**Background**
Molecular biology laboratories heat, chill and shake samples in small capped tubes, often overnight and unattended. Many use a shaker and a cold block side by side and move the tubes between them. They need one refrigerated thermomixer for the bench, with interchangeable blocks for different tubes. The maker is a small instrument works that machines and assembles, and buys in its mouldings and castings.

**Goals**
- Hold 24 tubes of 2 ml, one centrifuge load. A tube is 10.8 mm in diameter under a 13 mm rim, and 40 mm long.
- Move every tube on the same 3 mm circle, which the laboratories' protocols assume, at up to at least 1,600 rpm.
- Hold any temperature from 4 to 95 °C in a 25 °C room.
- With full tubes, cool from 25 to 4 °C within 12 minutes and heat from 20 to 95 °C within 15.
- Stay where it is put on a smooth bench at every speed.
- Let a user change blocks with one common tool, and never the wrong way round.
- Have a lid that opens with 20 N at most and stays open during loading.

**Constraints**
- 1,500 a year. Works cost €600 at most.
- At most 240 mm wide, 340 mm deep and 210 mm high with the lid shut. At most 8 kg, so that one person can move it.
- 100 to 240 V through a standard laboratory cord (IEC 60320 C13), 250 W at most.
- 5,000 hours of running at top speed.
- Condensate and a spilt tube must not reach live parts. Outer surfaces are wiped with 70% ethanol.
- Safety to IEC 61010-1 and its parts for heating and mixing equipment.
- The works has three-axis mills and plain lathes. It has no balancing machine, so balance must come from the parts as made.

---

**What the numbers ask for**

The aluminium block and the plate under it weigh 0.88 kg and store about 790 J/K. Water in 24 tubes adds 200 J/K. Cooling by 21 K in 12 minutes takes 990 × 21 / 720 = 29 W, and heating by 75 K in 15 minutes takes 990 × 75 / 900 = 83 W, both before losses.

I design for 1,800 rpm, to leave margin over 1,600. All that shakes weighs about 2.1 kg, so it pulls with 2.1 × 188.5² × 0.0015 = 112 N, and the direction turns with the shaft.

**Cold that has to shake**

1. *Thermoelectric modules heat and cool.* A compressor would need a separate heater and flexible refrigerant lines to a moving block, which suits neither the size nor the €600. Two 40 × 40 mm modules in series on 24 V are rated to pump 52 W each. Reversing the current changes cooling to heating.

2. *The whole thermal stack shakes with the block.* If the modules stood still, heat would have to cross a running gap. A 1 mm air gap under the 111 × 74 mm block passes 0.026 × 0.0082 / 0.001 = 0.21 W/K, so 29 W would need about 136 K. Block, plate, modules and heat sink therefore move together, and only air, flexible leads and the drain hose cross to the case.

3. *Springs clamp the modules.* Four screws each press three nested disc springs through three quarters of their travel: 4 × 3 × 210 = 2,520 N, or 0.79 MPa over both modules before the foam gasket takes its share. The springs keep the load on as the stack warms and cools. Insulating bushes limit the heat that the screws carry back.

4. *The heat sink is an extruded base with a folded fin pack.* Its 34 fins, 106 × 29 mm, give 0.21 m². The gaps are 1.8 mm wide and 29 mm deep, a ratio of 16, too slender for an ordinary extrusion. Folded strip bonded to a plain profile suits the cost ceiling better than a sink cut from solid. At an estimated 0.23 K/W, still to be tested, 150 W puts it 35 K above the air.

**One circle for every tube**

5. *Three eccentrics carry the platform.* One crank with flexible posts would let the platform twist whenever its load is off centre. Three cranks of 1.5 mm throw, in a triangle 90 mm wide and 68 mm deep, fix its direction, so every well runs the same circle.

6. *A belt drives one eccentric.* Under a shaft only 11 mm is left above the floor plate, so a 21 mm high motor there would make the instrument 10 mm taller before any coupling. The motor instead stands between the shafts, 1.5 mm below the sweeping counterweight. Pulleys of 25 and 50 mm turn 3,600 rpm into 1,800. The motor slides in slots to tension the belt, which is changed through a hatch underneath.

7. *Each shaft has two 6000 bearings, 18 mm between centres.* The stack's centre of mass lies about 45 mm above the crank bearings, so it tips with 112 × 0.045 = 5 N m. Over 68 mm that lifts with 74 N. Disc springs preload each pair with 220 N, so the bearings stay seated. A circlip under each upper bearing carries the weight. Double-row bearings on the crank pins take thrust both ways.

**Keeping it still on the bench**

8. *Weights cancel the shaking.* At 1,600 rpm the pull is still 88 N. With a friction of 0.6, an instrument held by its weight alone would need 15 kg, against the 8 kg allowed. At 1,800 rpm the front counterweight gives 231 N and the two rear weights 20 N each, all opposite the crank pins. A lower weight gives 158 N on the pins' side: 231 + 40 − 158 = 113 N against 112 N. The lower weight also cancels the rocking.

9. *The weights are steel plate, keyed by flats.* Their outlines set the balance, which a works without a balancing machine needs. Tungsten would be smaller, but the cost ceiling rules it out.

10. *The drive base is cast iron.* It holds all three bearing wells and puts its weight between 11 and 52 mm above the bench. It is screwed to a 3 mm steel floor plate on four rubber feet.

**Tubes, lid and water**

11. *Wells are 11.1 mm wide, 30 mm deep and 18.5 mm apart.* The rims stand clear of the block for the fingers. Two captive M4 screws hold the block. Its flanges sit 3 mm off centre, so a block turned round misses the threads by 6 mm.

12. *A moving collar, the plinth, carries the lid.* The smoked polycarbonate lid opens to 105°, past its balance point, and rests on the hinge forks. Two sprung catches hold it shut.

13. *Water has its own ways out.* The plinth's well is sealed to the cold plate and drains through a hose and out at the floor. The deck has a kerb 4.5 mm high inside the plinth's skirt, and a scupper at the rear left. The well clears the kerb by about 1.2 mm at the closest point of the orbit. A film shield roofs the power supply.

14. *Air enters at both sides and leaves at the rear.* An 80 mm fan draws it through the fins by a short fixed duct.

**Making 1,500 a year**

- Shells, plinth, lid, surround and duct: injection moulded, with draft and even walls. The shells and duct are flame-rated PC-ABS, the plinth flame-rated PC. The surround is PBT-GF30, as it touches the hot block.
- Feet: compression moulded NBR.
- Drive base: sand cast; bearing seats, circlip grooves and motor slots cut in one set-up.
- Eccentrics: turned in stainless 303, all pins in the same offset jaws so that the throws agree.
- Platform and weights: laser-cut; the platform's three seats are bored in one set-up.
- Block and thermal plate: milled in 6061 and anodised.
- Floor plate and belt cover: laser-cut galvanised sheet.
- Foam seals and films: die cut.
- Bought: modules, bearings, springs, motor, belt, fan, 250 W supply, C14 inlet, switch, 4.3 inch touch display, probes and cut-outs.

**Putting it together**

1. Press the upper bearings into the base from below; add circlips, spacers and lower bearings, then the motor.
2. Fit eccentrics, springs, weights, pulleys and belt, then screw the crank bearings onto the pins.
3. Align the three throws and lower the platform onto the crank bearings with retaining compound. It sets in place and takes up small errors.
4. Build up sink, modules, gasket and plate; tighten crosswise, pot the screws and add the well seal.
5. Fit floor plate, feet, fan, duct, inlet, switch and supply to the lower shell.
6. Lower the drive in front of the duct, slide it 31 mm back, set it into the floor opening and screw it down; add hose, board and wiring.
7. Close the case with the upper shell, then fit plinth, block and lid.

**Check against the brief**

- 24 tubes of 2 ml: met by 6 × 4 wells, but the caps must be turned slightly out of line, as a shut cap is 19 mm long and the pitch is 18.5 mm.
- 3 mm circle: met by the 1.5 mm throws; the running orbit is to be tested.
- 1,600 rpm: designed for 1,800, with the motor at 3,600 of its 4,000 rpm; to be tested under load.
- 4 to 95 °C: the set range is −10 to 100 °C, and the cold limit is estimated at 25 °C under the room, so 0 °C here; to be tested.
- Cooling and heating times: estimated at 9 and 10 minutes for the block. Full tubes add about a quarter: 11.3 of 12 and 12.5 of 15 minutes. That leaves little margin in cooling; to be tested, with stronger modules or a thinner plate if it falls short.
- Staying put: about 1 N is left at 1,800 rpm, against 0.6 × 6.5 × 9.81 = 38 N of friction; to be tested at every speed.
- Block change: one hex key, one way round: met.
- Lid: stays open at 105°; opening force estimated at 16 N, to be tested.
- Size: met, 211 × 302 × 189 mm of 240 × 340 × 210. Mass: met, 6.5 of 8 kg.
- Mains: met, C14 inlet and 100 to 240 V supply. The 24 V side draws 6.5 A, or 156 W; even at 78% efficiency that is 200 W of the 250 W.
- 5,000 hours: the most loaded bearing is estimated at about 6,500 at 1,800 rpm; to be tested. The life of belt, hose and flexing leads over 540 million orbits is still to be worked out.
- Spills, ethanol and IEC 61010: to be tested, once the stress that the pressed hinge pins leave in the polycarbonate is worked out.
- Three-axis mills and plain lathes: met, with the laser-cut blanks bought in. Balance without a balancing machine: worked out from the weights' outlines; to be tested.
- Works cost: not costed, so the €600 stays open until all parts are priced. The cost ceiling decides the folded fins and the steel weights.

Trade-offs, the belt and the catches still open:

- The balance suits one block mass. Each extra 100 g leaves 5 N at 1,800 rpm, so other blocks, none drawn yet, must match it.
- Speed is read at the motor, so a slipping belt goes unseen. A sensor on a driven shaft must be added; it isn't in the model yet.
- Replacing a module means cutting out the potting.
- The platform is bonded to its bearings.
- The lid's catches stay slightly bent when shut and may relax. Their creep must be calculated before release; if they lose their hold, they need longer arms or steel springs.

design.py (build123d, millimetres) builds the pieces and their assembly, and ends with product, the parts list, where each made piece names the folder of its shop programs. Part 1 of 2:

FILE: design.py
"""Refrigerated thermomixer: an exchangeable 24-tube block on a Peltier stack, shaken on a 3 mm orbit by three eccentrics."""
from math import acos, cos, degrees, radians, sin, tan

from build123d import *


# Case
WALL, LIP, REBATE, SEAM_GAP, LIP_PLAY = 3, 1.6, 1.7, 0.4, 0.2
SOLE_Z, FOOT_D, FOOT_WEB = 11, 20, 3
FLOOR_PLATE, FLOOR_PLATE_Y = (168, 244, 3), 11  # steel under the floor
FLOOR, FOOT_TOP = SOLE_Z + WALL, SOLE_Z - FLOOR_PLATE[2]
TOP, DECK, SEAM_Z, WAIST_Z = 149, 134, 125.5, 17.5
SLOPE, SCREEN_Y, SCREEN_Z = 42, -102, 114.5
PANEL = Plane((0, SCREEN_Y, SCREEN_Z), (1, 0, 0), (0, -sin(radians(SLOPE)), cos(radians(SLOPE))))


def on_slope(along, under):
    """y and z of a place so far up the front slope and so far under it."""
    return tuple(PANEL.from_local_coords((0, along, -under)))[1:]


def hood_row(front, rear, nose, nose_under, cheek, under, top, tail, nose_r, tail_r):
    """An outline that runs up the slope and on along the top: half widths, places on the slope, height, rear end, corners."""
    knee = (top - on_slope(0, under)[1]) / sin(radians(SLOPE))
    return on_slope(nose, nose_under), (front, *on_slope(cheek, under)), (rear, *on_slope(knee, under)), tail, nose_r, tail_r


# Outlines of the case from the bottom up: nose (y, z), cheek and knee (x, y, z), y of the tail, front and rear corner
SOLE = (-115, SOLE_Z), (97, -99, SOLE_Z), (97, -46, SOLE_Z), 137.5, 16, 5
HEEL = (-120, SOLE_Z), (103, -101, SOLE_Z), (103, -46, SOLE_Z), 143.5, 20, 10
WAIST = (-124, WAIST_Z), (103.5, -104, WAIST_Z), (103.5, -46, WAIST_Z), 144, 20, 10
SEAM = (-151, 60), (104.5, -119, 69.5), (105.5, -47, SEAM_Z), 147, 29, 10
SHOULDER = hood_row(104, 105, -67.5, 4.5, -28, 7.5, 140, 146.5, 29, 10)
CREASE = hood_row(95.5, 93, -56, 5, -31, 5, 142, 139, 23, 7)
PILLOW = hood_row(92, 90, -53, 0.5, -30, 0.5, 146.5, 135, 22, 5)
CROWN = hood_row(84, 88, -48, 0, -30, 0, TOP, 132, 18, 4)
KNEE, BOW = 11, 0.12
SIDE = Plane((WAIST[2][0], 0, WAIST_Z), (0, 1, 0), (SEAM_Z - WAIST_Z, 0, WAIST[2][0] - SEAM[2][0]))
REAR = Plane((0, WAIST[3], WAIST_Z), (-1, 0, 0), (0, SEAM_Z - WAIST_Z, WAIST[3] - SEAM[3]))
TRAY, TRAY_Y, TRAY_NOTCH = (171, 168), 40, 3.5
KERB, KERB_T, KERB_TOP = (146, 90), 1.5, 138.5  # stands inside the plinth's skirt, which sheds onto the deck
SCUPPER, SCUPPER_AT, SCUPPER_Z = (36, 60), (-64, 140), DECK - 1  # drains the deck to the rear, away from fan and inlet
VENT, VENT_PITCH, VENTS, VENT_Y, VENT_Z, VENT_ROWS = (3.5, 23.5), 7, 14, 41, 88.5, 26.5
VENT_PANEL, VENT_SINK = (110, 54), 1.5
FASCIA, FASCIA_BOW, FASCIA_R, FASCIA_T, WINDOW = (157, 84), (2.5, 3.5), 14, 1, (100, 56)
GLASS, DISPLAY_PCB, DISPLAY_DEPTH, DISPLAY_PILOT = (105.5, 67), (121, 76, 1.6), 10.5, 8.5
FAN, FAN_T, FAN_Z, FAN_PITCH = 80, 25, 83, 71.5
DUCT_L, DUCT_IN, DUCT_OUT, DUCT_RISE = 21.5, (76, 76), (73, 29), 7.6
MAINS_X, INLET, INLET_Z, SWITCH, SWITCH_Z = 76, (27, 31), 45, (19, 12.7), 88
LAND, SNAP_GRIP = 1.2, 2  # the wall is sunk for inlet and switch, which take panels up to 2 thick
PAD_Z, BOARD_Z = FLOOR + 6, FLOOR + 8


def pairs(*places):
    """Each place and its mirror image."""
    return [(side * x, *rest) for x, *rest in places for side in (-1, 1)]


FEET = pairs((73, -100), (73, 122))
FLOOR_SCREWS = pairs((76, -63), (76, 106))
TOWERS, TOWER_TOP = pairs((72, -80), (52, 116)), 116  # where the shells are screwed together
DISPLAY_HOLES = pairs((57, -34), (57, 34))

# Block and what surrounds it
STACK_Y, BLOCK_TOP, BLOCK_H = 35, 160.5, 34
COLUMNS, ROWS, PITCH, SLIT = 6, 4, 18.5, 2.5
SLIT_DEPTH = 10
WELL_D, WELL_DEPTH, WELL_MOUTH, WELL_R = 11.1, 30, 12.6, 5  # tube 2 ml hole, round at the bottom like the tube
BLOCK = COLUMNS * PITCH, ROWS * PITCH
FLANGE, FLANGE_Y, FLANGE_R = (131, 40, 6), -3, 5.5  # off the middle, so that the block seats one way round only
BLOCK_HOLES, SURROUND_HOLES = pairs((61, FLANGE_Y)), pairs((61, FLANGE_Y - 14), (61, FLANGE_Y + 14))
SURROUND, SURROUND_IN, SURROUND_TOP, SCALLOP = (152, 94), (132, 85.5), 160, (70, 9.5)
SLEEVE, SLEEVE_T, CAGE_D, CAGE_H = (131, 76.6), 1.6, 7.8, 11  # the surround's lower wall, and the cages that keep the block's screws
LID, LID_H, LID_LEAN, LID_R, THIN, GRIP = (160, 102), 40, 8, 11, 2, (30, 28, 4)
PLINTH_H, TAB_T, DRAFT = 11, 2.5, 4
PLINTH_WELL, PLINTH_HOLES, SHOULDER_L = (137, 81), pairs((61.5, -32), (61.5, 32)), 5
CATCH_X, CATCH_W, CATCH_Z, CATCH_SLOT = 39, 10, 2, 3.4
CATCH_Y, CATCH_T, CATCH_TOP, CATCH_ROOM = THIN + 0.4 - LID[1] / 2, 1.3, 5.6, (13, 3, 6.5)
POCKET, POCKET_T, OUTLET = (12.4, 6.3, 8), 1.5, (12.8, 1.5)  # each catch stands in a closed pocket that drains down the skirt, outside the kerb
POCKETS, OUTLETS = pairs((CATCH_X, CATCH_Y + 3)), pairs((CATCH_X, CATCH_Y - 0.55))
BARB, BARB_Z, RAMP = 1, 2.6, 1.8  # the shut lid keeps the catches bent 0.4, and their ramps draw it down
LOCATOR, LOCATOR_Y = (1.7, 12, 2), -36  # centres the lid's sides
HINGE_X, PIVOT, KNUCKLE_W, CHEEK_W, PIN_D, PIN_L = 64, (55, 3), 4, 3, 3, 10
LID_OPEN, STOP_ARM = 105, 13  # the open lid lies on the tails of the hinge forks
TUBE_D, TUBE_L = 10.8, 40

# Thermal stack
PLATE, PELTIER, PELTIER_X, LEAD_X, JACKET, GASKET_T = (140, 92, 10), (40, 40, 4), 25, 17, 10, 6
GASKET = PLATE[0] + 2 * JACKET, PLATE[1] + 2 * JACKET
SEAL_IN, SEAL_T, SEAL_FITTED, BLOCK_TAP, PLINTH_TAP = (132, 76), 3.5, SHOULDER_L - TAB_T, 7.2, 6
DRAIN, DRAIN_OUT, NIPPLE = (-63.5, 23), (-76, 40), (3, 8, 8)  # in the plate and in the floor; a nipple's hexagon, tail and width
CLAMP_HOLES, CLAMP_BORE, CLAMP_SINK, BUSH_T, DISC_T, DISCS = pairs((PELTIER_X, -31), (PELTIER_X, 31)), 11, 6.2, 1.5, 0.42, 3
SENSOR_X, SENSOR_DEPTH, CUTOUT_X, CUTOUT_L, SINK_CUTOUT = -34, 25, 52, 24, (34, -51)
SINK, SINK_Y, CHANNEL, CHANNEL_T = (116, 116, 6), 2, 78, (2.4, 2)
FINS, FIN_PITCH, FIN_H, FIN_T, FIN_L = 34, 2.3, 29, 0.5, 106
POSTS, POST_H = pairs((52, -49), (52, 24)), 30
PLATE_TOP = BLOCK_TOP - BLOCK_H
PLATE_Z = PLATE_TOP - PLATE[2]
SINK_TOP = PLATE_Z - PELTIER[2]

# Drive
THROW, CRANKS = 1.5, [(-45, 45), (0, -23), (45, 45)]  # crank pins, from the middle of the stack; the belt drives the first
SHAFTS = [(x, STACK_Y + y - THROW) for x, y in CRANKS]
BORE, RACE, RACE_W, SPACER_D, SPACER_H, LEDGE_D, LEDGE_T = 10, 26, 8, 25.8, 8.8, 22, 2.5  # bearing 6000
CLIP_T, CLIP_GROOVE, CLIP_Z = 1.2, (27.2, 1.3), RACE_W + SPACER_H  # circlip DIN 472 26 x 1.2: the upper bearing stands on it and carries the stack
SEAT, SLIP = RACE - 0.015, 0.02  # the load turns with the shafts, so outer rings are pressed in (N7) and inner rings slide
SPRING, SPRING_H = (10.2, 20, 0.5), 0.8  # disc spring DIN 2093 C 20, 1.15 free; two in series preload each pair of bearings
PIN_BORE, PIN_RACE, PIN_RACE_W, PIN_LEDGE_D, PIN_SEAT_DEPTH = 8, 22, 11, 18, 9  # double-row bearing 30/8
PIN_SEAT = PIN_RACE + 0.04  # the retaining compound sets with the platform on the three cranks, and so takes up their errors
PLATFORM, PLATFORM_Y, WASHER_T, LEAD_IN = (120, 116, 12), 2, 1, 0.8
STEP_D, STEP_H, RIM_D, RIM_H, COLLAR_D, COLLAR_H, FLAT, PIN_STEP_D = 13, 1, 20, 2.5, 16, 8.5, 7.3, 11
WEIGHT_T, STUB_D, STUB_FLAT, NIP = 8, 8, 3.3, 0.7  # shafts end short by NIP, so that their screws clamp what they carry
SEAT_DEPTH = CLIP_Z + CLIP_T + RACE_W
JOURNAL, STUB, CRANK_PIN = SEAT_DEPTH + 2 * SPRING_H, WEIGHT_T - NIP, PIN_RACE_W - NIP
PLATFORM_Z = SINK_TOP - SINK[2] - POST_H - PLATFORM[2]
PIN_Z = PLATFORM_Z + PIN_SEAT_DEPTH - PIN_RACE_W
WEIGHT_Z = PIN_Z - STEP_H - COLLAR_H
SHAFT_Z = WEIGHT_Z - RIM_H - STEP_H
BASE_Z, STUB_Z = SHAFT_Z - SEAT_DEPTH, SHAFT_Z - JOURNAL
BASE_SIDE, BASE_T, WELL_BOSS = [(68, -17.5, 11), (68, 84, 20), (30, 126, 11)], 6, 36
LEGS, LEG_D = pairs((57, -6.5), (24, 115)), 16
BAYS = [((131, 110), 8.5, (0, 40)), ((65, 65), 8.5, (0, 91)), (58, 0, SHAFTS[0]), (102, 0, SHAFTS[1])]  # the floor's opening; its corners locate the legs
MOTOR_Y, MOTOR_D, MOTOR_L, MOTOR_SHAFT, MOTOR_PILOT, MOTOR_PAD = SHAFTS[0][1], 42, 21, 5, 14, 7
MOTOR_HOLES, TAKE_UP, SLOT_W = pairs((12, -12), (12, 12)), 4, (MOTOR_PILOT + 0.2, 3.4)  # the motor slides in slots to tension the belt
BELT_D, PULLEY_D, PINION_D, PULLEY_W, HUB_D, HUB_H, SET_Z = 3, 50, 25, 4.5, 16, 9.5, 7
HATCH, HATCH_AT, COVER, COVER_HOLES = (100, 56), (-24, MOTOR_Y), (118, 62, 1.5), pairs((55, 0))  # the belt is changed from below
# The three upper weights cancel the stack's force and yaw, the lower weight its rocking
WEIGHT_R, LOWER_R, IDLER_R, WEIGHT_HUB = 54, 47.5, 25, 12.5
EARTHS, PLATFORM_EARTH = [(8, 112), (-56, 22)], (-52, -13)

# Electrics
MOUNTS, WALL_MOUNT = [(-85, 75), (-85, 10), (-85, -40)], (113, 70)
INLET_TABS, INLET_DEPTH, SWITCH_TABS, SWITCH_DEPTH = [(-7, 4), (7, 4), (0, 11)], 20, pairs((3.5, 0)), 11
TERMINALS, TERMINAL_Z, DISPLAY_SOCKET = (26, 16, 14), 34, (-30, 15, -DISPLAY_DEPTH - DISPLAY_PCB[2] - 7)
SUPPLY, SUPPLY_AT, SUPPLY_HOLES = (28, 120, 52), (85.5, 4), [(0, -45), (0, 45)]  # a 4 x 2 inch unit in its cover, on edge
SHIELD, SHIELD_Y, SHIELD_LIP = (29, 156, 0.5), 8, 7  # a roof over the supply and its terminals
BOARD, BOARD_Y, BOARD_HOLES = (122, 72, 1.6), -81, pairs((56, -31), (56, 31))
CUPS = [(SUPPLY_AT[0] + x, SUPPLY_AT[1] + y) for x, y in SUPPLY_HOLES]
COVER_SCREWS = [(HATCH_AT[0] + x, HATCH_AT[1] + y) for x, y in COVER_HOLES]

# Inside the mains switch
ROCK, ROCKER_X, ROCKER_SOLE, TRUNNION_D, TRUNNION_L = 20, 7, 1.5, 2, 11.6
ROCKER_ROOM, OFF_LEDGE, CHAMBER = (16.5, 10.2), 4, (11.2, 5.4, 10)
STEM_D, STEM_L, STEM_SEAT, PLUNGER_D, PLUNGER_L, PLUNGER_SEAT, NOSE_R = 4.8, 6.7, 2, 3.2, 4.5, 1, 0.8
BLADE, BLADE_EARS, LUG, LUG_GAP = (10.4, 4, 0.5), (1.2, 7), (1.6, 3.3), 6
BLADE_TILT, FULCRUM, CONTACT_X, CONTACT_R = 12, 8.5, 4.6, 0.7
COIL_WIRE, COIL_D, COIL_FREE = 0.35, 2.3, 12
STEM, SEESAW = Rot(Y=-ROCK / 2), Pos(0, 0, -FULCRUM) * Rot(Y=BLADE_TILT)  # switched off
NOSE = (FULCRUM * cos(radians(BLADE_TILT)) - BLADE[2] - NOSE_R) / cos(radians(ROCK / 2 + BLADE_TILT))
COIL_FITTED = STEM_SEAT + NOSE - PLUNGER_SEAT

UP, DOWN = (Align.CENTER, Align.CENTER, Align.MIN), (Align.CENTER, Align.CENTER, Align.MAX)


def prism(size, radius, z, height, taper=0, at=((0, 0),), mode=Mode.ADD):
    """A rounded rectangle, or a circle of that diameter, extruded from z at each place; with taper it narrows on its way."""
    with BuildPart() as one:
        with BuildSketch():
            RectangleRounded(*size[:2], radius) if radius else Circle(size / 2)
        extrude(amount=abs(height))
        if taper:
            draft(one.faces().filter_by(Axis.Z, reverse=True), Plane.XY, taper)
    add([Pos(x, y, z) * Rot(X=180 * (height < 0)) * one.part for x, y in at], mode=mode)


def holes(d, z, depth, at=((0, 0),)):
    prism(d, 0, z, depth, at=at, mode=Mode.SUBTRACT)


def grown(size, by):
    return size[0] + 2 * by, size[1] + 2 * by


def both_sides(right):
    """Corners up the right side, and their mirror images down the left."""
    return [*right, *[(-x, *rest) for x, *rest in right[::-1]]]


def rounded(corners):
    """A face from its corners: x, y and radius."""
    with BuildSketch() as outline:
        Polygon(*[(x, y) for x, y, radius in corners], align=None)
        for x, y, radius in corners:
            if radius:
                fillet(outline.vertices().sort_by_distance((x, y, 0))[0], radius)
    return outline.face()


def ring(row, inset=0, lift=0, tuck=0):
    """The control points of one outline of the case, span by span, moved inward and upward; the nose goes further in by tuck."""
    nose, cheek, knee, tail, nose_r, tail_r = row
    cheek, knee = (Vector(p) + (-inset, 0, lift) for p in (cheek, knee))
    nose = Vector(0, *nose) + (0, 0, lift)
    nose += Vector(0, cheek.Y - nose.Y, cheek.Z - nose.Z).normalized() * (inset + tuck)
    back, rise = Vector(0, cheek.Y - nose.Y, cheek.Z - nose.Z), (knee - cheek).normalized()
    nose_r, tail_r, corner = nose_r - inset, tail_r - inset, Vector(knee.X, tail - inset, knee.Z)
    bend = nose + back * BOW + (cheek.X - nose_r, 0, 0)
    brow = nose + (bend.X / 2, 0, 0)
    side, rear = corner - (0, tail_r, 0), corner - (tail_r, 0, 0)
    right = [[nose, brow, bend], [bend, bend + (bend - brow).normalized() * nose_r * 0.6, cheek - rise * back.length * 0.5, cheek],
             [cheek, knee - rise * KNEE], [knee - rise * KNEE, knee, knee + (0, KNEE, 0)], [knee + (0, KNEE, 0), side],
             [side, side + (corner - side) * 0.55, rear + (corner - rear) * 0.55, rear]]
    left = [[Vector(-p.X, p.Y, p.Z) for p in span[::-1]] for span in right[::-1]]
    return [*right, [rear, left[0][0]], *left]


def level(spans, z):
    return [[Vector(p.X, p.Y, z) for p in span] for span in spans]


def patch(net):
    """The surface over a net of control points."""
    corners = [*net[0], *net[-1][::-1]]
    if len(net) == 2 and len(corners) == 4 and abs((corners[1] - corners[0]).cross(corners[2] - corners[0]).dot(corners[3] - corners[0])) < 1e-6:
        return Face(Wire.make_polygon(corners))
    return Face.make_bezier_surface(list(net))


def cap(spans):
    """Closes an outline: one flat face, or slope, knee and top."""
    flat = lambda some: Face(Wire([Edge.make_bezier(*s) if len(s) > 2 else Edge.make_line(*s) for s in some]))
    if abs(spans[0][0].Z - spans[6][0].Z) < 1e-6:
        return [flat(spans)]
    return [flat([*spans[:3], [spans[3][0], spans[9][-1]], *spans[10:]]), patch([spans[3], spans[9][::-1]]), flat([*spans[4:9], [spans[9][0], spans[3][-1]]])]


def skin(*bands):
    """A solid lofted band by band. A band of two outlines is ruled; one of three is blended toward the middle one."""
    return Solid(Shell([*cap(bands[0][0]), *(patch(net) for band in bands for net in zip(*band)), *cap(bands[-1][-1])]))


def ruled(*rings):
    return list(zip(rings, rings[1:]))


def tub(depth, lift=0):
    """The lower shell's bands from the sole to the seam, so deep in its wall."""
    waist = ring(WAIST, depth)
    return [(ring(SOLE, 0, depth), ring(HEEL, depth, depth), waist), (waist, ring(SEAM, depth, lift))]


def hood(depth, lift):
    """The upper shell's bands from the crown to the seam, so deep in its wall."""
    crease = ring(CREASE, depth * 0.3, -depth * 1.2, depth * 0.8)
    return [(ring(CROWN, depth * 0.3, -depth * 1.2, depth), ring(PILLOW, depth * 0.4, -depth * 1.1, depth), crease),
            (crease, ring(SHOULDER, depth, -depth * 1.1), ring(SEAM, depth, lift))]


def backward(bands):
    return [band[::-1] for band in bands[::-1]]


def fascia_outline(grow=0, z=0):
    """Barrel-sided, with round corners."""
    x, y = FASCIA[0] / 2 + grow, FASCIA[1] / 2 + grow
    corner = x - FASCIA_BOW[0], y - FASCIA_BOW[1]
    with BuildSketch() as outline:
        with BuildLine():
            for side in (-1, 1):
                ThreePointArc((side * corner[0], -corner[1]), (side * x, 0), (side * corner[0], corner[1]))
                ThreePointArc((-corner[0], side * corner[1]), (0, side * y), (corner[0], side * corner[1]))
        make_face()
        fillet(outline.vertices(), FASCIA_R + grow)
    return outline.face().moved(Pos(0, 0, z))


def on_rear(x, z):
    return REAR.location * Pos(-x, z - WAIST_Z)


def vent_cutter():
    """The sunk panel of the right side, deepest at its rear end, and its two rows of slots."""
    middle = SIDE.from_local_coords((VENT_Y, VENT_Z - WAIST_Z, 0))
    with BuildPart() as cutter:
        with BuildSketch(Plane(middle, (0, 1, 0), (1, 0, 0))) as panel:
            with Locations((3, 0)):
                Rectangle(*VENT_PANEL)
            fillet(panel.vertices().group_by(Axis.X)[-1], 8)
        extrude(amount=2 * WALL, both=True)
        split(bisect_by=Plane(SIDE.location * Pos(VENT_Y, 0, -VENT_SINK * 0.6) * Rot(Y=0.6)))
        with BuildSketch(Plane(middle, (0, 1, 0), (1, 0, 0))):
            with GridLocations(VENT_PITCH, VENT_ROWS, VENTS, 2):
                RectangleRounded(*VENT, 1.2)
        extrude(amount=2 * WALL, both=True)
    return cutter.part


def make_lower_shell():
    tongue = REBATE + LIP_PLAY
    rim = ruled(ring(SEAM), ring(SEAM, tongue), ring(SEAM, tongue, LIP), ring(SEAM, WALL, LIP), ring(SEAM, WALL))
    bosses = [(x, BOARD_Y + y) for x, y in BOARD_HOLES]
    with BuildPart() as inside:  # seats of the supply, bosses and towers
        prism(17, 0, FLOOR - 1, PAD_Z - FLOOR + 1, 2, CUPS)
        prism(7, 0, FLOOR - 1, BOARD_Z - FLOOR + 1, 1, bosses)
        prism(8, 0, FLOOR - 1, 11, 1, FEET + FLOOR_SCREWS)
        prism(16, 0, FLOOR - 1, TOWER_TOP - FLOOR + 1, 1, TOWERS)
    with BuildPart() as cored:
        prism(12, 0, SOLE_Z, PAD_Z - FLOOR, 2, CUPS)
        prism(4.5, 0, SOLE_Z, PAD_Z, at=CUPS)
        prism(2.3, 0, BOARD_Z, -8.5, at=bosses)
        prism(2.8, 0, SOLE_Z, 10.8, at=FEET + FLOOR_SCREWS)
        for size, radius, at in (*BAYS, (11, 0, DRAIN_OUT)):
            prism(size, radius, FLOOR, -WALL, 1, [at])
        prism(11.5, 0, SOLE_Z, TOWER_TOP - FLOOR, 1, TOWERS)
        prism(3.9, 0, TOWER_TOP, -2 * WALL, at=TOWERS)
    with BuildPart() as ports:  # fan grille, inlet and switch
        with BuildSketch(Plane.XZ.offset(-WAIST[3])):
            for x in range(-4, 5):
                reach = ((FAN / 2 - 1) ** 2 - (x * 8) ** 2) ** 0.5 - 2
                with Locations(*[(x * 8, FAN_Z + side * (reach / 2 + 1.5)) for side in (-1, 1)]):
                    Rectangle(5, reach)
            with Locations((0, FAN_Z)), GridLocations(FAN_PITCH, FAN_PITCH, 2, 2):
                Circle(2.25)
            for size, z in ((INLET, INLET_Z), (SWITCH, SWITCH_Z)):
                with Locations((MAINS_X, z)):
                    Rectangle(*grown(size, 0.15))
        extrude(amount=2 * WALL, both=True)
        for size, z in ((INLET, INLET_Z), (SWITCH, SWITCH_Z)):
            with Locations(on_rear(MAINS_X, z) * Pos(0, 0, -LAND)):
                Box(*grown(size, 1.8), WALL, align=UP)
    vent = vent_cutter()
    with BuildPart() as shell:
        add(skin(*tub(0), *rim, *backward(tub(WALL))))
        add(inside.part, clean=False)
        add([cored.part, ports.part, vent, vent.mirror(Plane.YZ)], clean=False, mode=Mode.SUBTRACT)
    return shell.part


def tray(grow):
    """The sunk deck with its lowered rear rim and its scupper, grown by so much."""
    with BuildPart() as room:
        prism(grown(TRAY, grow), 6 + grow, TOP + 1, DECK - grow - TOP - 1, 3, [(0, TRAY_Y)])
        fillet(room.edges().group_by(Axis.Z)[0], 3 + grow)
        prism(grown((TRAY[0] - 3, 60), grow), 2 + grow, TOP + 1, -TRAY_NOTCH - grow - 1, 10, [(0, CROWN[3])])
        prism(grown(SCUPPER, grow), 3 + grow, TOP + 1, SCUPPER_Z - grow - TOP - 1, 3, [SCUPPER_AT])
    return room.part


def make_upper_shell(drilled=True):
    rim = ruled(ring(SEAM, 0, SEAM_GAP), ring(SEAM, REBATE, SEAM_GAP), ring(SEAM, REBATE, LIP), ring(SEAM, WALL, LIP))
    under_tray, deck, middle = tray(WALL), tray(0), [(0, STACK_Y - THROW)]
    with BuildPart() as inside:
        add(under_tray)
        prism(8, 0, TOP, TOWER_TOP - TOP, 0.8, TOWERS)
        add(skin(*hood(WALL / 2, LIP), (ring(SEAM, WALL / 2, LIP), level(ring(SEAM, WALL / 2), 0))), mode=Mode.INTERSECT)
    with BuildPart() as bosses:  # upright, so that they draw with the core
        for x, along in DISPLAY_HOLES:
            y, z = on_slope(along, DISPLAY_DEPTH)
            prism((6.5, 11), 3, z + 16, -22, 1, [(x, y - 2.5)])
        split(bisect_by=PANEL.offset(-DISPLAY_DEPTH))
        split(bisect_by=PANEL.offset(-1), keep=Keep.BOTTOM)
    with BuildPart() as bezel:
        loft([fascia_outline(6.5, -1.2), fascia_outline(3.5, FASCIA_T)], ruled=True)
    with BuildPart() as seat:
        loft([fascia_outline(0.3), fascia_outline(2.8, 2 * FASCIA_T)], ruled=True)
        prism(grown(GLASS, 0.4), 0.5, 1, -DISPLAY_DEPTH)
        if drilled:
            prism(2.3, 0, -DISPLAY_DEPTH, DISPLAY_PILOT, at=DISPLAY_HOLES)
    with BuildPart() as shell:
        add(skin(*hood(0, SEAM_GAP), *rim, *backward(hood(WALL, LIP))))
        add(inside.part)
        add(deck, mode=Mode.SUBTRACT)
        prism(grown(KERB, KERB_T + 0.2), 7, DECK, KERB_TOP - DECK, 1, middle)
        prism(KERB, 5.3, KERB_TOP, DECK - WALL - KERB_TOP, 1, middle, Mode.SUBTRACT)
        add([PANEL * bezel.part, bosses.part])
        add(PANEL * seat.part, mode=Mode.SUBTRACT)
        holes(2.8, TOWER_TOP, 14, TOWERS)
    return shell.part


def make_fascia():
    with BuildPart() as fascia:
        extrude(fascia_outline(), FASCIA_T, dir=(0, 0, 1))
        prism(WINDOW, 3, 0, FASCIA_T, mode=Mode.SUBTRACT)
    return fascia.part


def make_foot():
    with BuildPart() as foot:
        prism(FOOT_D, 0, FOOT_TOP, -FOOT_TOP, 10)
        fillet(foot.edges().sort_by(Axis.Z)[0], 2)
        prism(10, 0, 0, FOOT_TOP - FOOT_WEB, 2, mode=Mode.SUBTRACT)
        holes(4, 0, FOOT_TOP)
    return foot.part


def floor_outline():
    with BuildSketch() as outline:
        with Locations((0, FLOOR_PLATE_Y)):
            RectangleRounded(*FLOOR_PLATE[:2], 11)
        with Locations(HATCH_AT):
            SlotOverall(*HATCH, mode=Mode.SUBTRACT)
        for d, places in ((4, FEET + FLOOR_SCREWS), (4.5, LEGS), (12, TOWERS), (14, CUPS), (11, SHAFTS[1:2])):  # the last one drains
            with Locations(*places):
                Circle(d / 2, mode=Mode.SUBTRACT)
    return outline.face()


def make_floor_plate():
    with BuildPart() as plate:
        extrude(floor_outline(), FLOOR_PLATE[2], dir=(0, 0, 1))
        holes(3, 0, FLOOR_PLATE[2], COVER_SCREWS)
        holes(5, 0, FLOOR_PLATE[2], [DRAIN_OUT])
    return plate.part


def cover_outline():
    with BuildSketch() as outline:
        SlotOverall(*COVER[:2])
        with Locations(*COVER_HOLES):
            Circle(1.7, mode=Mode.SUBTRACT)
    return outline.face()


def make_belt_cover():
    with BuildPart() as cover:
        extrude(cover_outline(), COVER[2], dir=(0, 0, 1))
    return cover.part


def make_drip_shield():
    width, length, thick = SHIELD
    with BuildPart() as shield:
        with BuildSketch(Plane.XZ):
            with BuildLine():
                FilletPolyline((width / 2, 0), (-width / 2, 0), (-width / 2, -SHIELD_LIP), radius=thick)
                FilletPolyline((width / 2, thick), (-width / 2 - thick, thick), (-width / 2 - thick, -SHIELD_LIP), radius=2 * thick)
                Line((width / 2, 0), (width / 2, thick))
                Line((-width / 2, -SHIELD_LIP), (-width / 2 - thick, -SHIELD_LIP))
            make_face()
        extrude(amount=length / 2, both=True)
    return shield.part


def funnel(z, root, mouth):
    """From the fan's face to the fins, with so much added at each end."""
    with BuildPart() as form:
        with BuildSketch(Plane.XY.offset(z)):
            RectangleRounded(*grown(DUCT_IN, root), 26 + root)
        with BuildSketch(Plane.XY.offset(DUCT_L)), Locations((0, DUCT_RISE)):
            RectangleRounded(DUCT_OUT[0] + 2 * root, DUCT_OUT[1] + 2 * mouth, 6 + root)
        loft(ruled=True)
    return form.part


def make_air_duct():
    outside, room = funnel(THIN, 1.8, 3), funnel(0, 0, 0)
    with BuildPart() as duct:
        prism((FAN + 2, FAN + 2), 5, 0, THIN)
        with GridLocations(FAN_PITCH, FAN_PITCH, 2, 2):
            Hole(2.25)
        add(outside)
        add(room, mode=Mode.SUBTRACT)
    return duct.part


def arch(size, height, lean, radius, edge_r, inset):
    """A box with leaning sides, round shoulders and softened ends, so far under its outside."""
    with BuildPart() as form:
        with BuildSketch(Plane.XZ) as section:
            Trapezoid(size[0] - 2 * inset, height - inset, 90 - lean, align=(Align.CENTER, Align.MIN))
            fillet(section.vertices().group_by(Axis.Y)[-1], radius - inset)
        extrude(amount=size[1], both=True)
        with BuildSketch(Plane.YZ):
            Trapezoid(size[1] - 2 * inset, height + 1, 90 - DRAFT, align=(Align.CENTER, Align.MIN))
        extrude(amount=size[0], both=True, mode=Mode.INTERSECT)
        fillet([e for e in form.edges() if abs(e.center().Y) > 1 and e.center().Z > 1], edge_r - inset)
    return form.part


def lid_form(inset):
    """The hood of the lid with the finger grip on its front."""
    return [arch(LID, LID_H, LID_LEAN, LID_R, 3.5, inset), Pos(0, 10 - LID[1] / 2 - GRIP[2]) * arch((GRIP[0], 20), GRIP[1], 1.5, 5, 2.5, inset)]


def cross_hole(d, y, z, length):
    with Locations((0, y, z)):
        Cylinder(d / 2, length, rotation=(0, 90, 0), mode=Mode.SUBTRACT)


def make_lid(drilled=True):
    outside, room = lid_form(0), lid_form(THIN)
    with BuildPart() as lid:
        add(outside)
        prism((KNUCKLE_W, 9), 0.5, 0, 2 * PIVOT[1] + 0.3, 1, pairs((HINGE_X, PIVOT[0] - 1.2)))
        add(room, mode=Mode.SUBTRACT)
        with Locations(*pairs((CATCH_X, -LID[1] / 2, CATCH_Z))):
            Box(CATCH_W + 1, 3 * THIN, CATCH_SLOT, align=UP, mode=Mode.SUBTRACT)
        if drilled:
            cross_hole(PIN_D + 0.1, *PIVOT, LID[0])
    return lid.part


def hinge_cheek():
    """One side of a hinge fork. Its tail ends in the plane of the open lid's rear wall."""
    y, z = PIVOT
    wall = (y - LID[1] / 2) * cos(radians(DRAFT)) + z * sin(radians(DRAFT))
    tail = Vector(y, z) + Vector(-wall, STOP_ARM).rotate(Axis.Z, DRAFT - LID_OPEN)
    heel = tail + Vector(0, -3).rotate(Axis.Z, DRAFT - LID_OPEN)
    with BuildPart() as cheek:
        prism((CHEEK_W + 0.2, 4 * STOP_ARM), 0.5, -PLINTH_H, 2 * PLINTH_H, 0.6, [(0, y)])
        with BuildSketch(Plane.YZ):
            Polygon((y - 4.5, -PLINTH_H), (tail.X + 0.5, -PLINTH_H), (tail.X, tail.Y), (heel.X, heel.Y), (y + 1, z + 3.4), (y - 1.5, z + 3.4), (y - 3.3, z + 1.5),
                    (y - 3.5, -0.5), (y - 4.5, -0.5), align=None)
        extrude(amount=CHEEK_W, both=True, mode=Mode.INTERSECT)
    return cheek.part


def footprint(play=0):
    """The block's underside with its two flanges, so much larger all round."""
    x, y, tip, half = (length / 2 + play for length in (*BLOCK, *FLANGE[:2]))
    front, rear, inner, outer = FLANGE_Y - half, FLANGE_Y + half, FLANGE_R - play, 3 * play
    return rounded(both_sides([(x, -y, outer), (x, front, inner), (tip, front, outer), (tip, rear, outer), (x, rear, inner), (x, y, outer)]))


def make_plinth(drilled=True):
    skirt, floor = grown(LID, PLINTH_H * tan(radians(DRAFT))), PLATE_TOP + SEAL_FITTED - TOP
    cheek, fork, window = hinge_cheek(), (KNUCKLE_W + CHEEK_W) / 2 + 0.2, footprint(0.5)
    face, root, side = CATCH_Y, -POCKET[2], LID[0] / 2 - THIN - 0.07
    with BuildPart() as plinth:
        prism(skirt, 4.5, -PLINTH_H, PLINTH_H, DRAFT)
        prism(grown(skirt, -THIN), 2.5, -PLINTH_H, PLINTH_H - THIN, DRAFT, mode=Mode.SUBTRACT)
        prism(grown(PLINTH_WELL, THIN), 4, -1, floor + 1, 1)
        prism(PLINTH_WELL, 2, 0, floor + TAB_T, 1, mode=Mode.SUBTRACT)
        extrude(Pos(0, 0, floor) * window, TAB_T, dir=(0, 0, 1), mode=Mode.SUBTRACT)
        holes(4.6, floor, TAB_T, [*PLINTH_HOLES, DRAIN])
        with Locations(*pairs((HINGE_X - fork, 0), (HINGE_X + fork, 0))):
            add(cheek)
        prism(grown(POCKET, POCKET_T), 0.8, 0, root - POCKET_T, 1, POCKETS)
        prism(POCKET, 0.3, 0, root, 0.6, POCKETS, Mode.SUBTRACT)
        prism(OUTLET, 0.3, -PLINTH_H, PLINTH_H, 0.6, OUTLETS, Mode.SUBTRACT)
        with BuildSketch(*[Plane.YZ.offset(x) for x in (-CATCH_X, CATCH_X)]):  # spring catches, ramped both ways
            Polygon((face + 0.2, root), (face + 0.2 + CATCH_T, root), (face + 1.25, 0), (face + 1.1, CATCH_TOP), (face + 0.2, CATCH_TOP), (face - BARB, BARB_Z + 0.2),
                    (face - BARB, BARB_Z), (face, BARB_Z - RAMP), align=None)
        extrude(amount=CATCH_W / 2, both=True)
        with BuildSketch(Plane.XZ.offset(-LOCATOR_Y)):
            Polygon((side - LOCATOR[0], 0), (side, 0), (side - 0.32, LOCATOR[2]), (side - LOCATOR[0] + 0.05, LOCATOR[2]), align=None)
            mirror(about=Plane.YZ)
        extrude(amount=LOCATOR[1] / 2, both=True)
        if drilled:
            cross_hole(PIN_D, *PIVOT, LID[0])
    return plinth.part


def make_surround():
    top, rail = (z - PLATE_TOP - FLANGE[2] for z in (SURROUND_TOP, TOP + 0.5))
    with BuildPart() as frame:
        prism(SURROUND, 3, rail, top - rail, DRAFT)
        prism(SURROUND_IN, 1.5, top, rail + SLEEVE_T - top, 1, mode=Mode.SUBTRACT)
        prism(grown(SLEEVE, SLEEVE_T), 3, rail, -rail, 1)
        prism(SLEEVE, 1.5, rail + SLEEVE_T, -rail - SLEEVE_T, 1, mode=Mode.SUBTRACT)
        prism((6, SURROUND_IN[1]), 1, rail, top - rail - THIN, 2, pairs((SURROUND[0] / 2 - 5, 0)), Mode.SUBTRACT)
        prism(CATCH_ROOM, 0.5, rail, CATCH_ROOM[2], 2, pairs((CATCH_X, -SURROUND[1] / 2)), Mode.SUBTRACT)
        prism((10.4, FLANGE[1]), 1, 0, TAB_T, 1, BLOCK_HOLES)
        prism(10.2, 0, 0, CAGE_H + SLEEVE_T, 0.6, BLOCK_HOLES)
        prism(CAGE_D, 0, 0, CAGE_H, 0.6, BLOCK_HOLES, Mode.SUBTRACT)
        holes(4.5, CAGE_H, SLEEVE_T, BLOCK_HOLES)
        holes(3.4, 0, TAB_T, SURROUND_HOLES)
        with BuildSketch(Plane.XZ) as scallop:  # finger room
            with Locations((0, top)):
                Trapezoid(SCALLOP[0], SCALLOP[1], 35, align=(Align.CENTER, Align.MIN), rotation=180)
            fillet(scallop.vertices().group_by(Axis.Y)[0], 25)
        extrude(amount=SURROUND[1], both=True, mode=Mode.SUBTRACT)
        prism((8, 14), 1.5, top, -3, 15, pairs((48, SURROUND[1] / 2 - 2)), Mode.SUBTRACT)
        prism((4.5, 17), 2, top - 1, 5, 8, [(-SURROUND_IN[0] / 2 - 2.5, -24)])  # marks the side of column 1
        prism((7, 7), 2, top - 1, 2.5, 8, [(-SURROUND_IN[0] / 2 - 4, -39)])
    return frame.part


def make_block():
    with BuildPart() as well:
        prism(WELL_D, 0, 0, -WELL_DEPTH)
        fillet(well.edges().sort_by(Axis.Z)[0], WELL_R)
        Cone(WELL_D / 2, WELL_MOUTH / 2, (WELL_MOUTH - WELL_D) / 2, align=DOWN)
    with BuildPart() as block:
        extrude(footprint(), FLANGE[2], dir=(0, 0, 1))
        Box(*BLOCK, BLOCK_H, align=UP)
        with Locations((0, 0, BLOCK_H)):
            with GridLocations(PITCH, 0, COLUMNS - 1, 1):
                Box(SLIT, BLOCK[1], SLIT_DEPTH, align=DOWN, mode=Mode.SUBTRACT)
            with GridLocations(0, PITCH, 1, ROWS - 1):
                Box(BLOCK[0], SLIT, SLIT_DEPTH, align=DOWN, mode=Mode.SUBTRACT)
            with GridLocations(PITCH, PITCH, COLUMNS, ROWS):
                add(well.part, mode=Mode.SUBTRACT)
        holes(4.5, 0, FLANGE[2], BLOCK_HOLES)
        holes(3, 0, FLANGE[2], SURROUND_HOLES)
    return block.part


def make_thermal_plate():  # the screws' holes are blind or potted, so that water leaves by the drain only
    with BuildPart() as plate:
        prism(PLATE, 4, 0, PLATE[2])
        holes(4, PLATE[2], -BLOCK_TAP, BLOCK_HOLES)
        holes(3, PLATE[2], -PLINTH_TAP, PLINTH_HOLES)
        holes(5, 0, PLATE[2], [DRAIN])
        with Locations(*[(x, y, PLATE[2]) for x, y in CLAMP_HOLES]):
            CounterBoreHole(3, CLAMP_BORE / 2, CLAMP_SINK)
        for x, d, depth in ((SENSOR_X, 3.1, SENSOR_DEPTH), (CUTOUT_X, 3, 9)):
            with Locations(Plane.XZ.offset(PLATE[1] / 2) * Pos(x, PLATE[2] / 2)):
                Hole(d / 2, depth)
    return plate.part


def make_potting():  # seals a clamp screw and its springs; it ends under the block's seat
    with BuildPart() as plug:
        prism(CLAMP_BORE, 0, BUSH_T, CLAMP_SINK - BUSH_T - 0.3)
        holes(8, BUSH_T, DISCS * DISC_T)
        add(Pos(0, 0, BUSH_T + DISCS * DISC_T) * screw_head(7.6, 2.2), mode=Mode.SUBTRACT)
    return plug.part


def make_gasket():
    with BuildPart() as gasket:
        prism(GASKET, 4, 0, GASKET_T)
        prism(grown(PELTIER, 1), 1, 0, GASKET_T, at=pairs((PELTIER_X, 0)), mode=Mode.SUBTRACT)
        holes(GASKET_T, 0, GASKET_T, CLAMP_HOLES)
        holes(NIPPLE[2], 0, GASKET_T, [DRAIN])
    return gasket.part


def jacket_window():
    """The plate's outline, with room for the cut-out."""
    x, y = PLATE[0] / 2, PLATE[1] / 2
    left, right = CUTOUT_X - CUTOUT_L - 5, CUTOUT_X + 6
    return [(-x, -y, 4), (left, -y, 1), (left, -y - 4, 1), (right, -y - 4, 1), (right, -y, 1), (x, -y, 4), (x, y, 4), (-x, y, 4)]


def make_jacket():  # keeps the plate's edges from sweating
    window = rounded(jacket_window())
    with BuildPart() as jacket:
        prism(GASKET, 4, 0, PLATE[2])
        extrude(window, PLATE[2], dir=(0, 0, 1), mode=Mode.SUBTRACT)
    return jacket.part


def make_well_seal():  # between the plate and the floor of the plinth's well
    with BuildPart() as seal:
        prism(GASKET, 4, 0, SEAL_T)
        prism(SEAL_IN, 2, 0, SEAL_T, mode=Mode.SUBTRACT)
    return seal.part


def make_fin_pack():
    with BuildPart() as pack:
        Box((FINS - 1) * FIN_PITCH + FIN_T, FIN_L, FIN_H, align=UP)
        with Locations(*[((k + 1 - FINS / 2) * FIN_PITCH, 0, FIN_T * (1 if k % 2 else -1)) for k in range(FINS - 1)]):
            Box(FIN_PITCH - FIN_T, FIN_L, FIN_H, align=UP, mode=Mode.SUBTRACT)
    return pack.part


def sink_section():
    """Corners of the heat sink's profile, with its top at 0: a base, and two walls beside the fin pack."""
    root, tip, x = -SINK[2], -SINK[2] - FIN_H, CHANNEL / 2
    right = [(x, root), (x, tip), (x + CHANNEL_T[1], tip), (x + CHANNEL_T[0], root), (SINK[0] / 2, root), (SINK[0] / 2, 0)]
    return [(-x, z) for x, z in right[::-1]] + right


def make_heat_sink():
    with BuildPart() as sink:
        with BuildSketch(Plane.XZ.offset(-SINK_Y)):
            Polygon(*sink_section(), align=None)
        extrude(amount=SINK[1] / 2, both=True)
        holes(4, 0, -SINK[2], CLAMP_HOLES)
        holes(3, 0, -SINK[2], [SINK_CUTOUT])
        with Locations(*POSTS):
            CounterSinkHole(2.25, 4.5, SINK[2], 90)
        with Locations(Plane.XZ.offset(SINK[1] / 2 - SINK_Y) * Pos(SENSOR_X, -SINK[2] / 2)):
            Hole(1.55, SENSOR_DEPTH)
    return sink.part


def platform_outline():
    """It closes the fins' channel from below."""
    with BuildSketch() as outline, Locations((0, PLATFORM_Y)):
        RectangleRounded(*PLATFORM[:2], 6)
    return outline.face()


def make_platform():
    with BuildPart() as platform:
        extrude(platform_outline(), PLATFORM[2])
        holes(PIN_SEAT, 0, PIN_SEAT_DEPTH, CRANKS)
        with Locations(*CRANKS):
            Cone(PIN_SEAT / 2 + LEAD_IN, PIN_SEAT / 2, LEAD_IN, align=UP, mode=Mode.SUBTRACT)
        holes(PIN_LEDGE_D, 0, PLATFORM[2], CRANKS)
        holes(4, 0, PLATFORM[2], [*POSTS, PLATFORM_EARTH])
    return platform.part


def base_casting(stock=0):
    """The drive base before its holes, with so much stock on the faces that are machined. The plate's underside is at 0."""
    outline = rounded(both_sides(BASE_SIDE))
    with BuildPart() as base:
        extrude(outline, BASE_T, dir=(0, 0, 1))
        draft(base.faces().filter_by(Axis.Z, reverse=True), Plane.XY, 2)
        prism(WELL_BOSS, 0, BASE_T, SEAT_DEPTH + LEDGE_T - BASE_T + stock, 2, SHAFTS)
        prism(LEG_D, 0, 0, SOLE_Z - BASE_Z - stock, 3, LEGS)
        fillet(base.edges().filter_by(lambda edge: edge.is_closed).filter_by_position(Axis.Z, -0.1, BASE_T + 0.1), 2)
        prism(MOTOR_D + 2, 0, BASE_T, MOTOR_PAD - BASE_T + stock, 3, [(0, MOTOR_Y)])
    return base.part


def make_drive_base():
    casting = base_casting()
    with BuildPart() as base:
        add(casting)
        holes(SEAT, 0, SEAT_DEPTH, SHAFTS)
        holes(CLIP_GROOVE[0], CLIP_Z, CLIP_GROOVE[1], SHAFTS)
        with Locations(*SHAFTS):
            Cone(SEAT / 2 + LEAD_IN, SEAT / 2, LEAD_IN, align=UP, mode=Mode.SUBTRACT)
        holes(LEDGE_D, 0, SEAT_DEPTH + LEDGE_T, SHAFTS)
        with BuildSketch(), Locations((0, MOTOR_Y)):
            SlotCenterToCenter(TAKE_UP, SLOT_W[0])
            with Locations(*MOTOR_HOLES):
                SlotCenterToCenter(TAKE_UP, SLOT_W[1])
        extrude(amount=MOTOR_PAD, mode=Mode.SUBTRACT)
        holes(4, SOLE_Z - BASE_Z, 12, LEGS)
        holes(4, 0, BASE_T, EARTHS)
    return base.part


def eccentric(stub):
    """Its origin is the shoulder that stands on the upper bearing."""
    rim, top, end = WEIGHT_Z - SHAFT_Z, PIN_Z - SHAFT_Z, -JOURNAL - stub
    with BuildPart() as shaft:
        prism(BORE - SLIP, 0, 0, -JOURNAL)
        if stub:
            prism(STUB_D - SLIP, 0, -JOURNAL, -stub)
        prism(STEP_D, 0, 0, STEP_H)
        prism(RIM_D, 0, STEP_H, RIM_H)
        prism(COLLAR_D, 0, rim, COLLAR_H)
        prism(PIN_STEP_D, 0, top, -STEP_H, at=[(0, THROW)])
        prism(PIN_BORE - SLIP, 0, top, CRANK_PIN, at=[(0, THROW)])
        levels = shaft.edges().group_by(Axis.Z)
        chamfer(levels[0] + levels[-1], 0.3)
        for y, z, height in ((FLAT, rim, COLLAR_H), (STUB_FLAT, end, stub)):
            if height:
                with Locations((0, y, z)):
                    Box(COLLAR_D, 2, height, align=(Align.CENTER, Align.MIN, Align.MIN), mode=Mode.SUBTRACT)
        holes(4, end, 10)
        holes(4, top + CRANK_PIN, -10, [(0, THROW)])
    return shaft.part


def make_eccentric():
    return eccentric(STUB)


def make_idler_eccentric():
    return eccentric(0)


def make_spacer():  # between the circlip and the lower outer ring
    with BuildPart() as spacer:
        prism(SPACER_D, 0, 0, SPACER_H)
        holes(LEDGE_D, 0, SPACER_H)
    return spacer.part


def sheave(pitch_d, bore):
    """A pulley for a round belt, with a set screw in its hub."""
    with BuildPart() as pulley:
        prism(pitch_d, 0, 0, PULLEY_W)
        prism(HUB_D, 0, 0, HUB_H)
        with Locations((0, 0, PULLEY_W / 2)):
            Torus(pitch_d / 2, BELT_D / 2, mode=Mode.SUBTRACT)
        holes(bore, 0, HUB_H)
        with Locations((0, 0, SET_Z)):
            Cylinder(1.5, HUB_D, rotation=(-90, 0, 0), align=UP, mode=Mode.SUBTRACT)
    return pulley.part


def make_pulley():
    return sheave(PULLEY_D, STUB_D)


def make_motor_pulley():
    return sheave(PINION_D, MOTOR_SHAFT)


def keyed_outline(radius, hub, side, shaft, flat):
    """A half disc on one side of a hub whose hole has the shaft's flat."""
    with BuildSketch() as hole:
        Circle(shaft / 2 + 0.1)
        split(bisect_by=Plane.XZ.offset(-flat - 0.1))
    with BuildSketch() as outline:
        Circle(radius)
        split(bisect_by=Plane.XZ, keep=Keep.TOP if side < 0 else Keep.BOTTOM)
        Circle(hub)
        fillet(outline.vertices().filter_by_position(Axis.Y, -0.1, 0.1), 2)
        add(hole.sketch, mode=Mode.SUBTRACT)
    return outline.face()


def lower_outline():
    return keyed_outline(LOWER_R, 9, 1, STUB_D, STUB_FLAT)


def upper_outline(radius):
    return keyed_outline(radius, WEIGHT_HUB, -1, COLLAR_D, FLAT)


def make_lower_weight():
    outline = lower_outline()
    with BuildPart() as weight:
        extrude(outline, WEIGHT_T, dir=(0, 0, 1))
    return weight.part


def upper_weight(radius):
    """It lies on the eccentric's rim, keyed by the flat and locked by a set screw."""
    outline = upper_outline(radius)
    with BuildPart() as weight:
        extrude(outline, WEIGHT_T, dir=(0, 0, 1))
        with Locations((0, 0, WEIGHT_T / 2)):
            Cylinder(2, WEIGHT_HUB, rotation=(-90, 0, 0), align=UP, mode=Mode.SUBTRACT)
    return weight.part


def make_counterweight():
    return upper_weight(WEIGHT_R)


def make_idler_weight():
    return upper_weight(IDLER_R)


def make_control_board():
    with BuildPart() as board:
        Box(*BOARD, align=UP)
        holes(3.2, 0, BOARD[2], BOARD_HOLES)
    return board.part


# Bought parts
def screw_head(d, height, rounding=0.5):
    with BuildPart() as head:
        prism(d, 0, 0, height)
        fillet(head.edges().sort_by(Axis.Z)[-1], height * rounding)
    return head.part


def make_screw(d, length, head_d, head_h, head="pan"):
    """Its origin is where the head bears; of a countersunk or set screw, its top."""
    with BuildPart() as screw:
        prism(d, 0, 0, -length)
        if head == "countersunk":
            Cone(d / 2, head_d / 2, head_h, align=DOWN)
        elif head != "set":
            add(screw_head(head_d, head_h, 0.1 if head == "cap" else 0.5))
        with BuildSketch(Plane.XY.offset(0 if head in ("countersunk", "set") else head_h)):
            if head == "pan":
                Rectangle(d * 0.9, d / 5)
                Rectangle(d / 5, d * 0.9)
            else:
                RegularPolygon(d * {"cap": 0.375, "set": 0.25}.get(head, 0.3), 6, major_radius=False)
        extrude(amount=-d * 0.4, mode=Mode.SUBTRACT)
    return screw.part


def make_ring(bore, outside, height):
    with BuildPart() as washer:
        prism(outside, 0, 0, height)
        holes(bore, 0, height)
    return washer.part


def make_flanged_screw():
    plain = make_screw(4, 8, 7.2, 2.2, "button")
    with BuildPart() as screw:
        add(plain)
        prism(9.4, 0, 0, 0.6)
    return screw.part


def make_shoulder_screw():
    """Its origin is the shoulder."""
    with BuildPart() as screw:
        prism(3, 0, 0, -4.5)
        prism(4, 0, 0, SHOULDER_L)
        prism(7, 0, SHOULDER_L, 1.8)
        with Locations((0, 0, SHOULDER_L + 1)):
            Box(7, 0.8, 1, align=UP, mode=Mode.SUBTRACT)
    return screw.part


def make_disc_spring():
    """As fitted, standing on its inner edge."""
    inner, outer, thick = SPRING[0] / 2, SPRING[1] / 2, SPRING[2]
    with BuildPart() as spring:
        with BuildSketch(Plane.XZ):
            Polygon((inner, 0), (outer, SPRING_H - thick), (outer, SPRING_H), (inner, thick), align=None)
        revolve()
    return spring.part

def make_circlip():
    """As it sits in its groove."""
    with BuildPart() as clip:
        prism(CLIP_GROOVE[0], 0, 0, CLIP_T)
        holes(22.4, 0, CLIP_T, [(0, 0.4)])
        prism(4.2, 0, 0, CLIP_T, at=pairs((4, 10.5)))
        holes(2, 0, CLIP_T, pairs((4, 10.5)))
        with Locations((0, RACE / 2)):
            Box(5, 8, CLIP_T, align=UP, mode=Mode.SUBTRACT)
    return clip.part


def make_nipple():
    """For a hose of 4 bore; its origin is the face that seals."""
    with BuildPart() as nipple:
        with BuildSketch():
            RegularPolygon(3.5, 6, major_radius=False, rotation=30)
        extrude(amount=NIPPLE[0])
        prism(5, 0, 0, -4)
        prism(4.4, 0, NIPPLE[0], NIPPLE[1], 2)
        holes(2.8, -4, 4 + sum(NIPPLE[:2]))
    return nipple.part


def make_lock_nut():
    with BuildPart() as nut:
        with BuildSketch():
            RegularPolygon(3.5, 6, major_radius=False)
        extrude(amount=3.2)
        prism(6.8, 0, 0, 5)
        holes(4, 0, 5)
    return nut.part


def make_pin():
    with BuildPart() as pin:
        prism(PIN_D - 0.02, 0, 0, PIN_L)
        chamfer(pin.edges().sort_by(Axis.Z)[-1], 0.3)
        prism(PIN_D + 0.06, 0, 0, 2.6)  # the knurl
    return pin.part


def make_bush():
    with BuildPart() as bush:
        prism(10, 0, 0, BUSH_T)
        prism(5.8, 0, 0, -3.5)
        holes(4.2, BUSH_T, -5)
    return bush.part


def make_post():
    with BuildPart() as post:
        with BuildSketch():
            RegularPolygon(3.5, 6, major_radius=False)
        extrude(amount=POST_H)
        prism(4, 0, 0, -8)
        holes(4, POST_H, -10)
    return post.part


def make_belt():
    span = -SHAFTS[0][0]
    wrap = degrees(acos((PULLEY_D - PINION_D) / 2 / span))
    with BuildPart() as belt:
        with BuildLine() as path:
            big = CenterArc((0, 0), PULLEY_D / 2, wrap, 360 - 2 * wrap)
            small = CenterArc((span, 0), PINION_D / 2, -wrap, 2 * wrap)
            Line(big @ 1, small @ 0)
            Line(small @ 1, big @ 0)
        with BuildSketch(Plane(path.wire() @ 0, z_dir=path.wire() % 0)):
            Circle(BELT_D / 2 - 0.02)
        sweep(path=path.wire())
    return belt.part


def make_motor():
    with BuildPart() as motor:
        prism(MOTOR_D, 0, 0, -MOTOR_L)
        prism(MOTOR_PILOT - 0.05, 0, 0, 2)
        holes(MOTOR_SHAFT + 0.05, 2, -18)
        holes(3, 0, -6, MOTOR_HOLES)
    return motor.part


def make_motor_shaft():
    with BuildPart() as shaft:
        prism(MOTOR_SHAFT - 0.01, 0, -16, 34)
        with Locations((0, 3, 8)):
            Box(MOTOR_SHAFT, 2, 10, align=UP, mode=Mode.SUBTRACT)
    return shaft.part


def make_peltier():
    with BuildPart() as module:
        Box(*PELTIER, align=UP)
        with Locations(*pairs((LEAD_X, 0, 1))):  # leads, as far as the gasket holds them
            Cylinder(0.85, GASKET[1] / 2 + 2, rotation=(90, 0, 0), align=UP)
    return module.part


def make_probe():
    with BuildPart() as probe:
        prism(3, 0, 2, -SENSOR_DEPTH)
    return probe.part


def make_cutout():
    with BuildPart() as cutout:
        prism((10, 8), 2, 0, 1)
        prism((20, 8), 1, 0, 4, at=[(10 - CUTOUT_L, 0)])
        holes(3.2, 0, 1)
    return cutout.part


def with_leads(part, x):
    """A part on the plate's edge with its leads, as far as they lie between jacket and gasket."""
    with BuildPart() as wired:
        add(part)
        prism((4, PLATE[2] / 2 + 2), 1, 0, 2, at=[(x, -PLATE[2] / 4)])
        prism((4, 2), 0.9, 0, JACKET + 2, at=[(x, -PLATE[2] / 2)])
    return wired.part


def make_fan():
    with BuildPart() as fan:
        prism((FAN, FAN), 4, 0, -FAN_T)
        holes(FAN - 4, 0, -FAN_T)
        with GridLocations(FAN_PITCH, FAN_PITCH, 2, 2):
            Hole(2.15)
        prism(32, 0, 0, 2 - FAN_T)
        with PolarLocations(27, 4):  # the struts' side blows: air is drawn through the fins and leaves at the rear
            Box(24, 3, 2, align=DOWN)
        with Locations((0, 0, -13)), PolarLocations(25, 7):
            Box(22, 20, 1.2, rotation=(45, 0, 0))
    return fan.part


def make_supply():
    with BuildPart() as supply:
        Box(*SUPPLY, align=UP)
        with Locations((0, SUPPLY[1] / 2, TERMINAL_Z), (0, -SUPPLY[1] / 2, TERMINAL_Z)):  # shrouded terminals, mains at the rear
            Box(*TERMINALS)
        holes(4, 0, 7, SUPPLY_HOLES)
    return supply.part


def snap_body(size, depth, bezel):
    """A panel part whose barbs catch behind the rear wall."""
    x = size[0] / 2
    with BuildPart() as body:
        prism(grown(size, bezel), 1, 0, 2)
        Box(*size, depth, align=DOWN)
        with BuildSketch(Plane.XZ):
            Polygon((x + 0.7, -SNAP_GRIP), (-x - 0.7, -SNAP_GRIP), (-x, -SNAP_GRIP - 5), (x, -SNAP_GRIP - 5), align=None)
        extrude(amount=3, both=True)
    return body.part


def make_inlet():
    shell = snap_body(INLET, INLET_DEPTH, 1.5)
    with BuildPart() as inlet:
        add(shell)
        with BuildSketch(Plane.XY.offset(2)) as mouth:  # IEC 60320 C14
            with Locations((0, 5)):
                Rectangle(24.5, 16.5)
            chamfer(mouth.vertices().group_by(Axis.Y)[-1], 4.5)
        extrude(amount=-17, mode=Mode.SUBTRACT)
        for x, y, length in ((-7, 3, 12), (7, 3, 12), (0, 7, 15)):
            with Locations((x, y, -15)):
                Box(2, 4, length, align=UP)
        prism((23, 8), 1, 2, 1, at=[(0, -10)])  # fuse drawer
        with Locations(*[(x, y, -INLET_DEPTH) for x, y in INLET_TABS]):
            Box(0.8, 4.8, 8, align=DOWN)
    return inlet.part
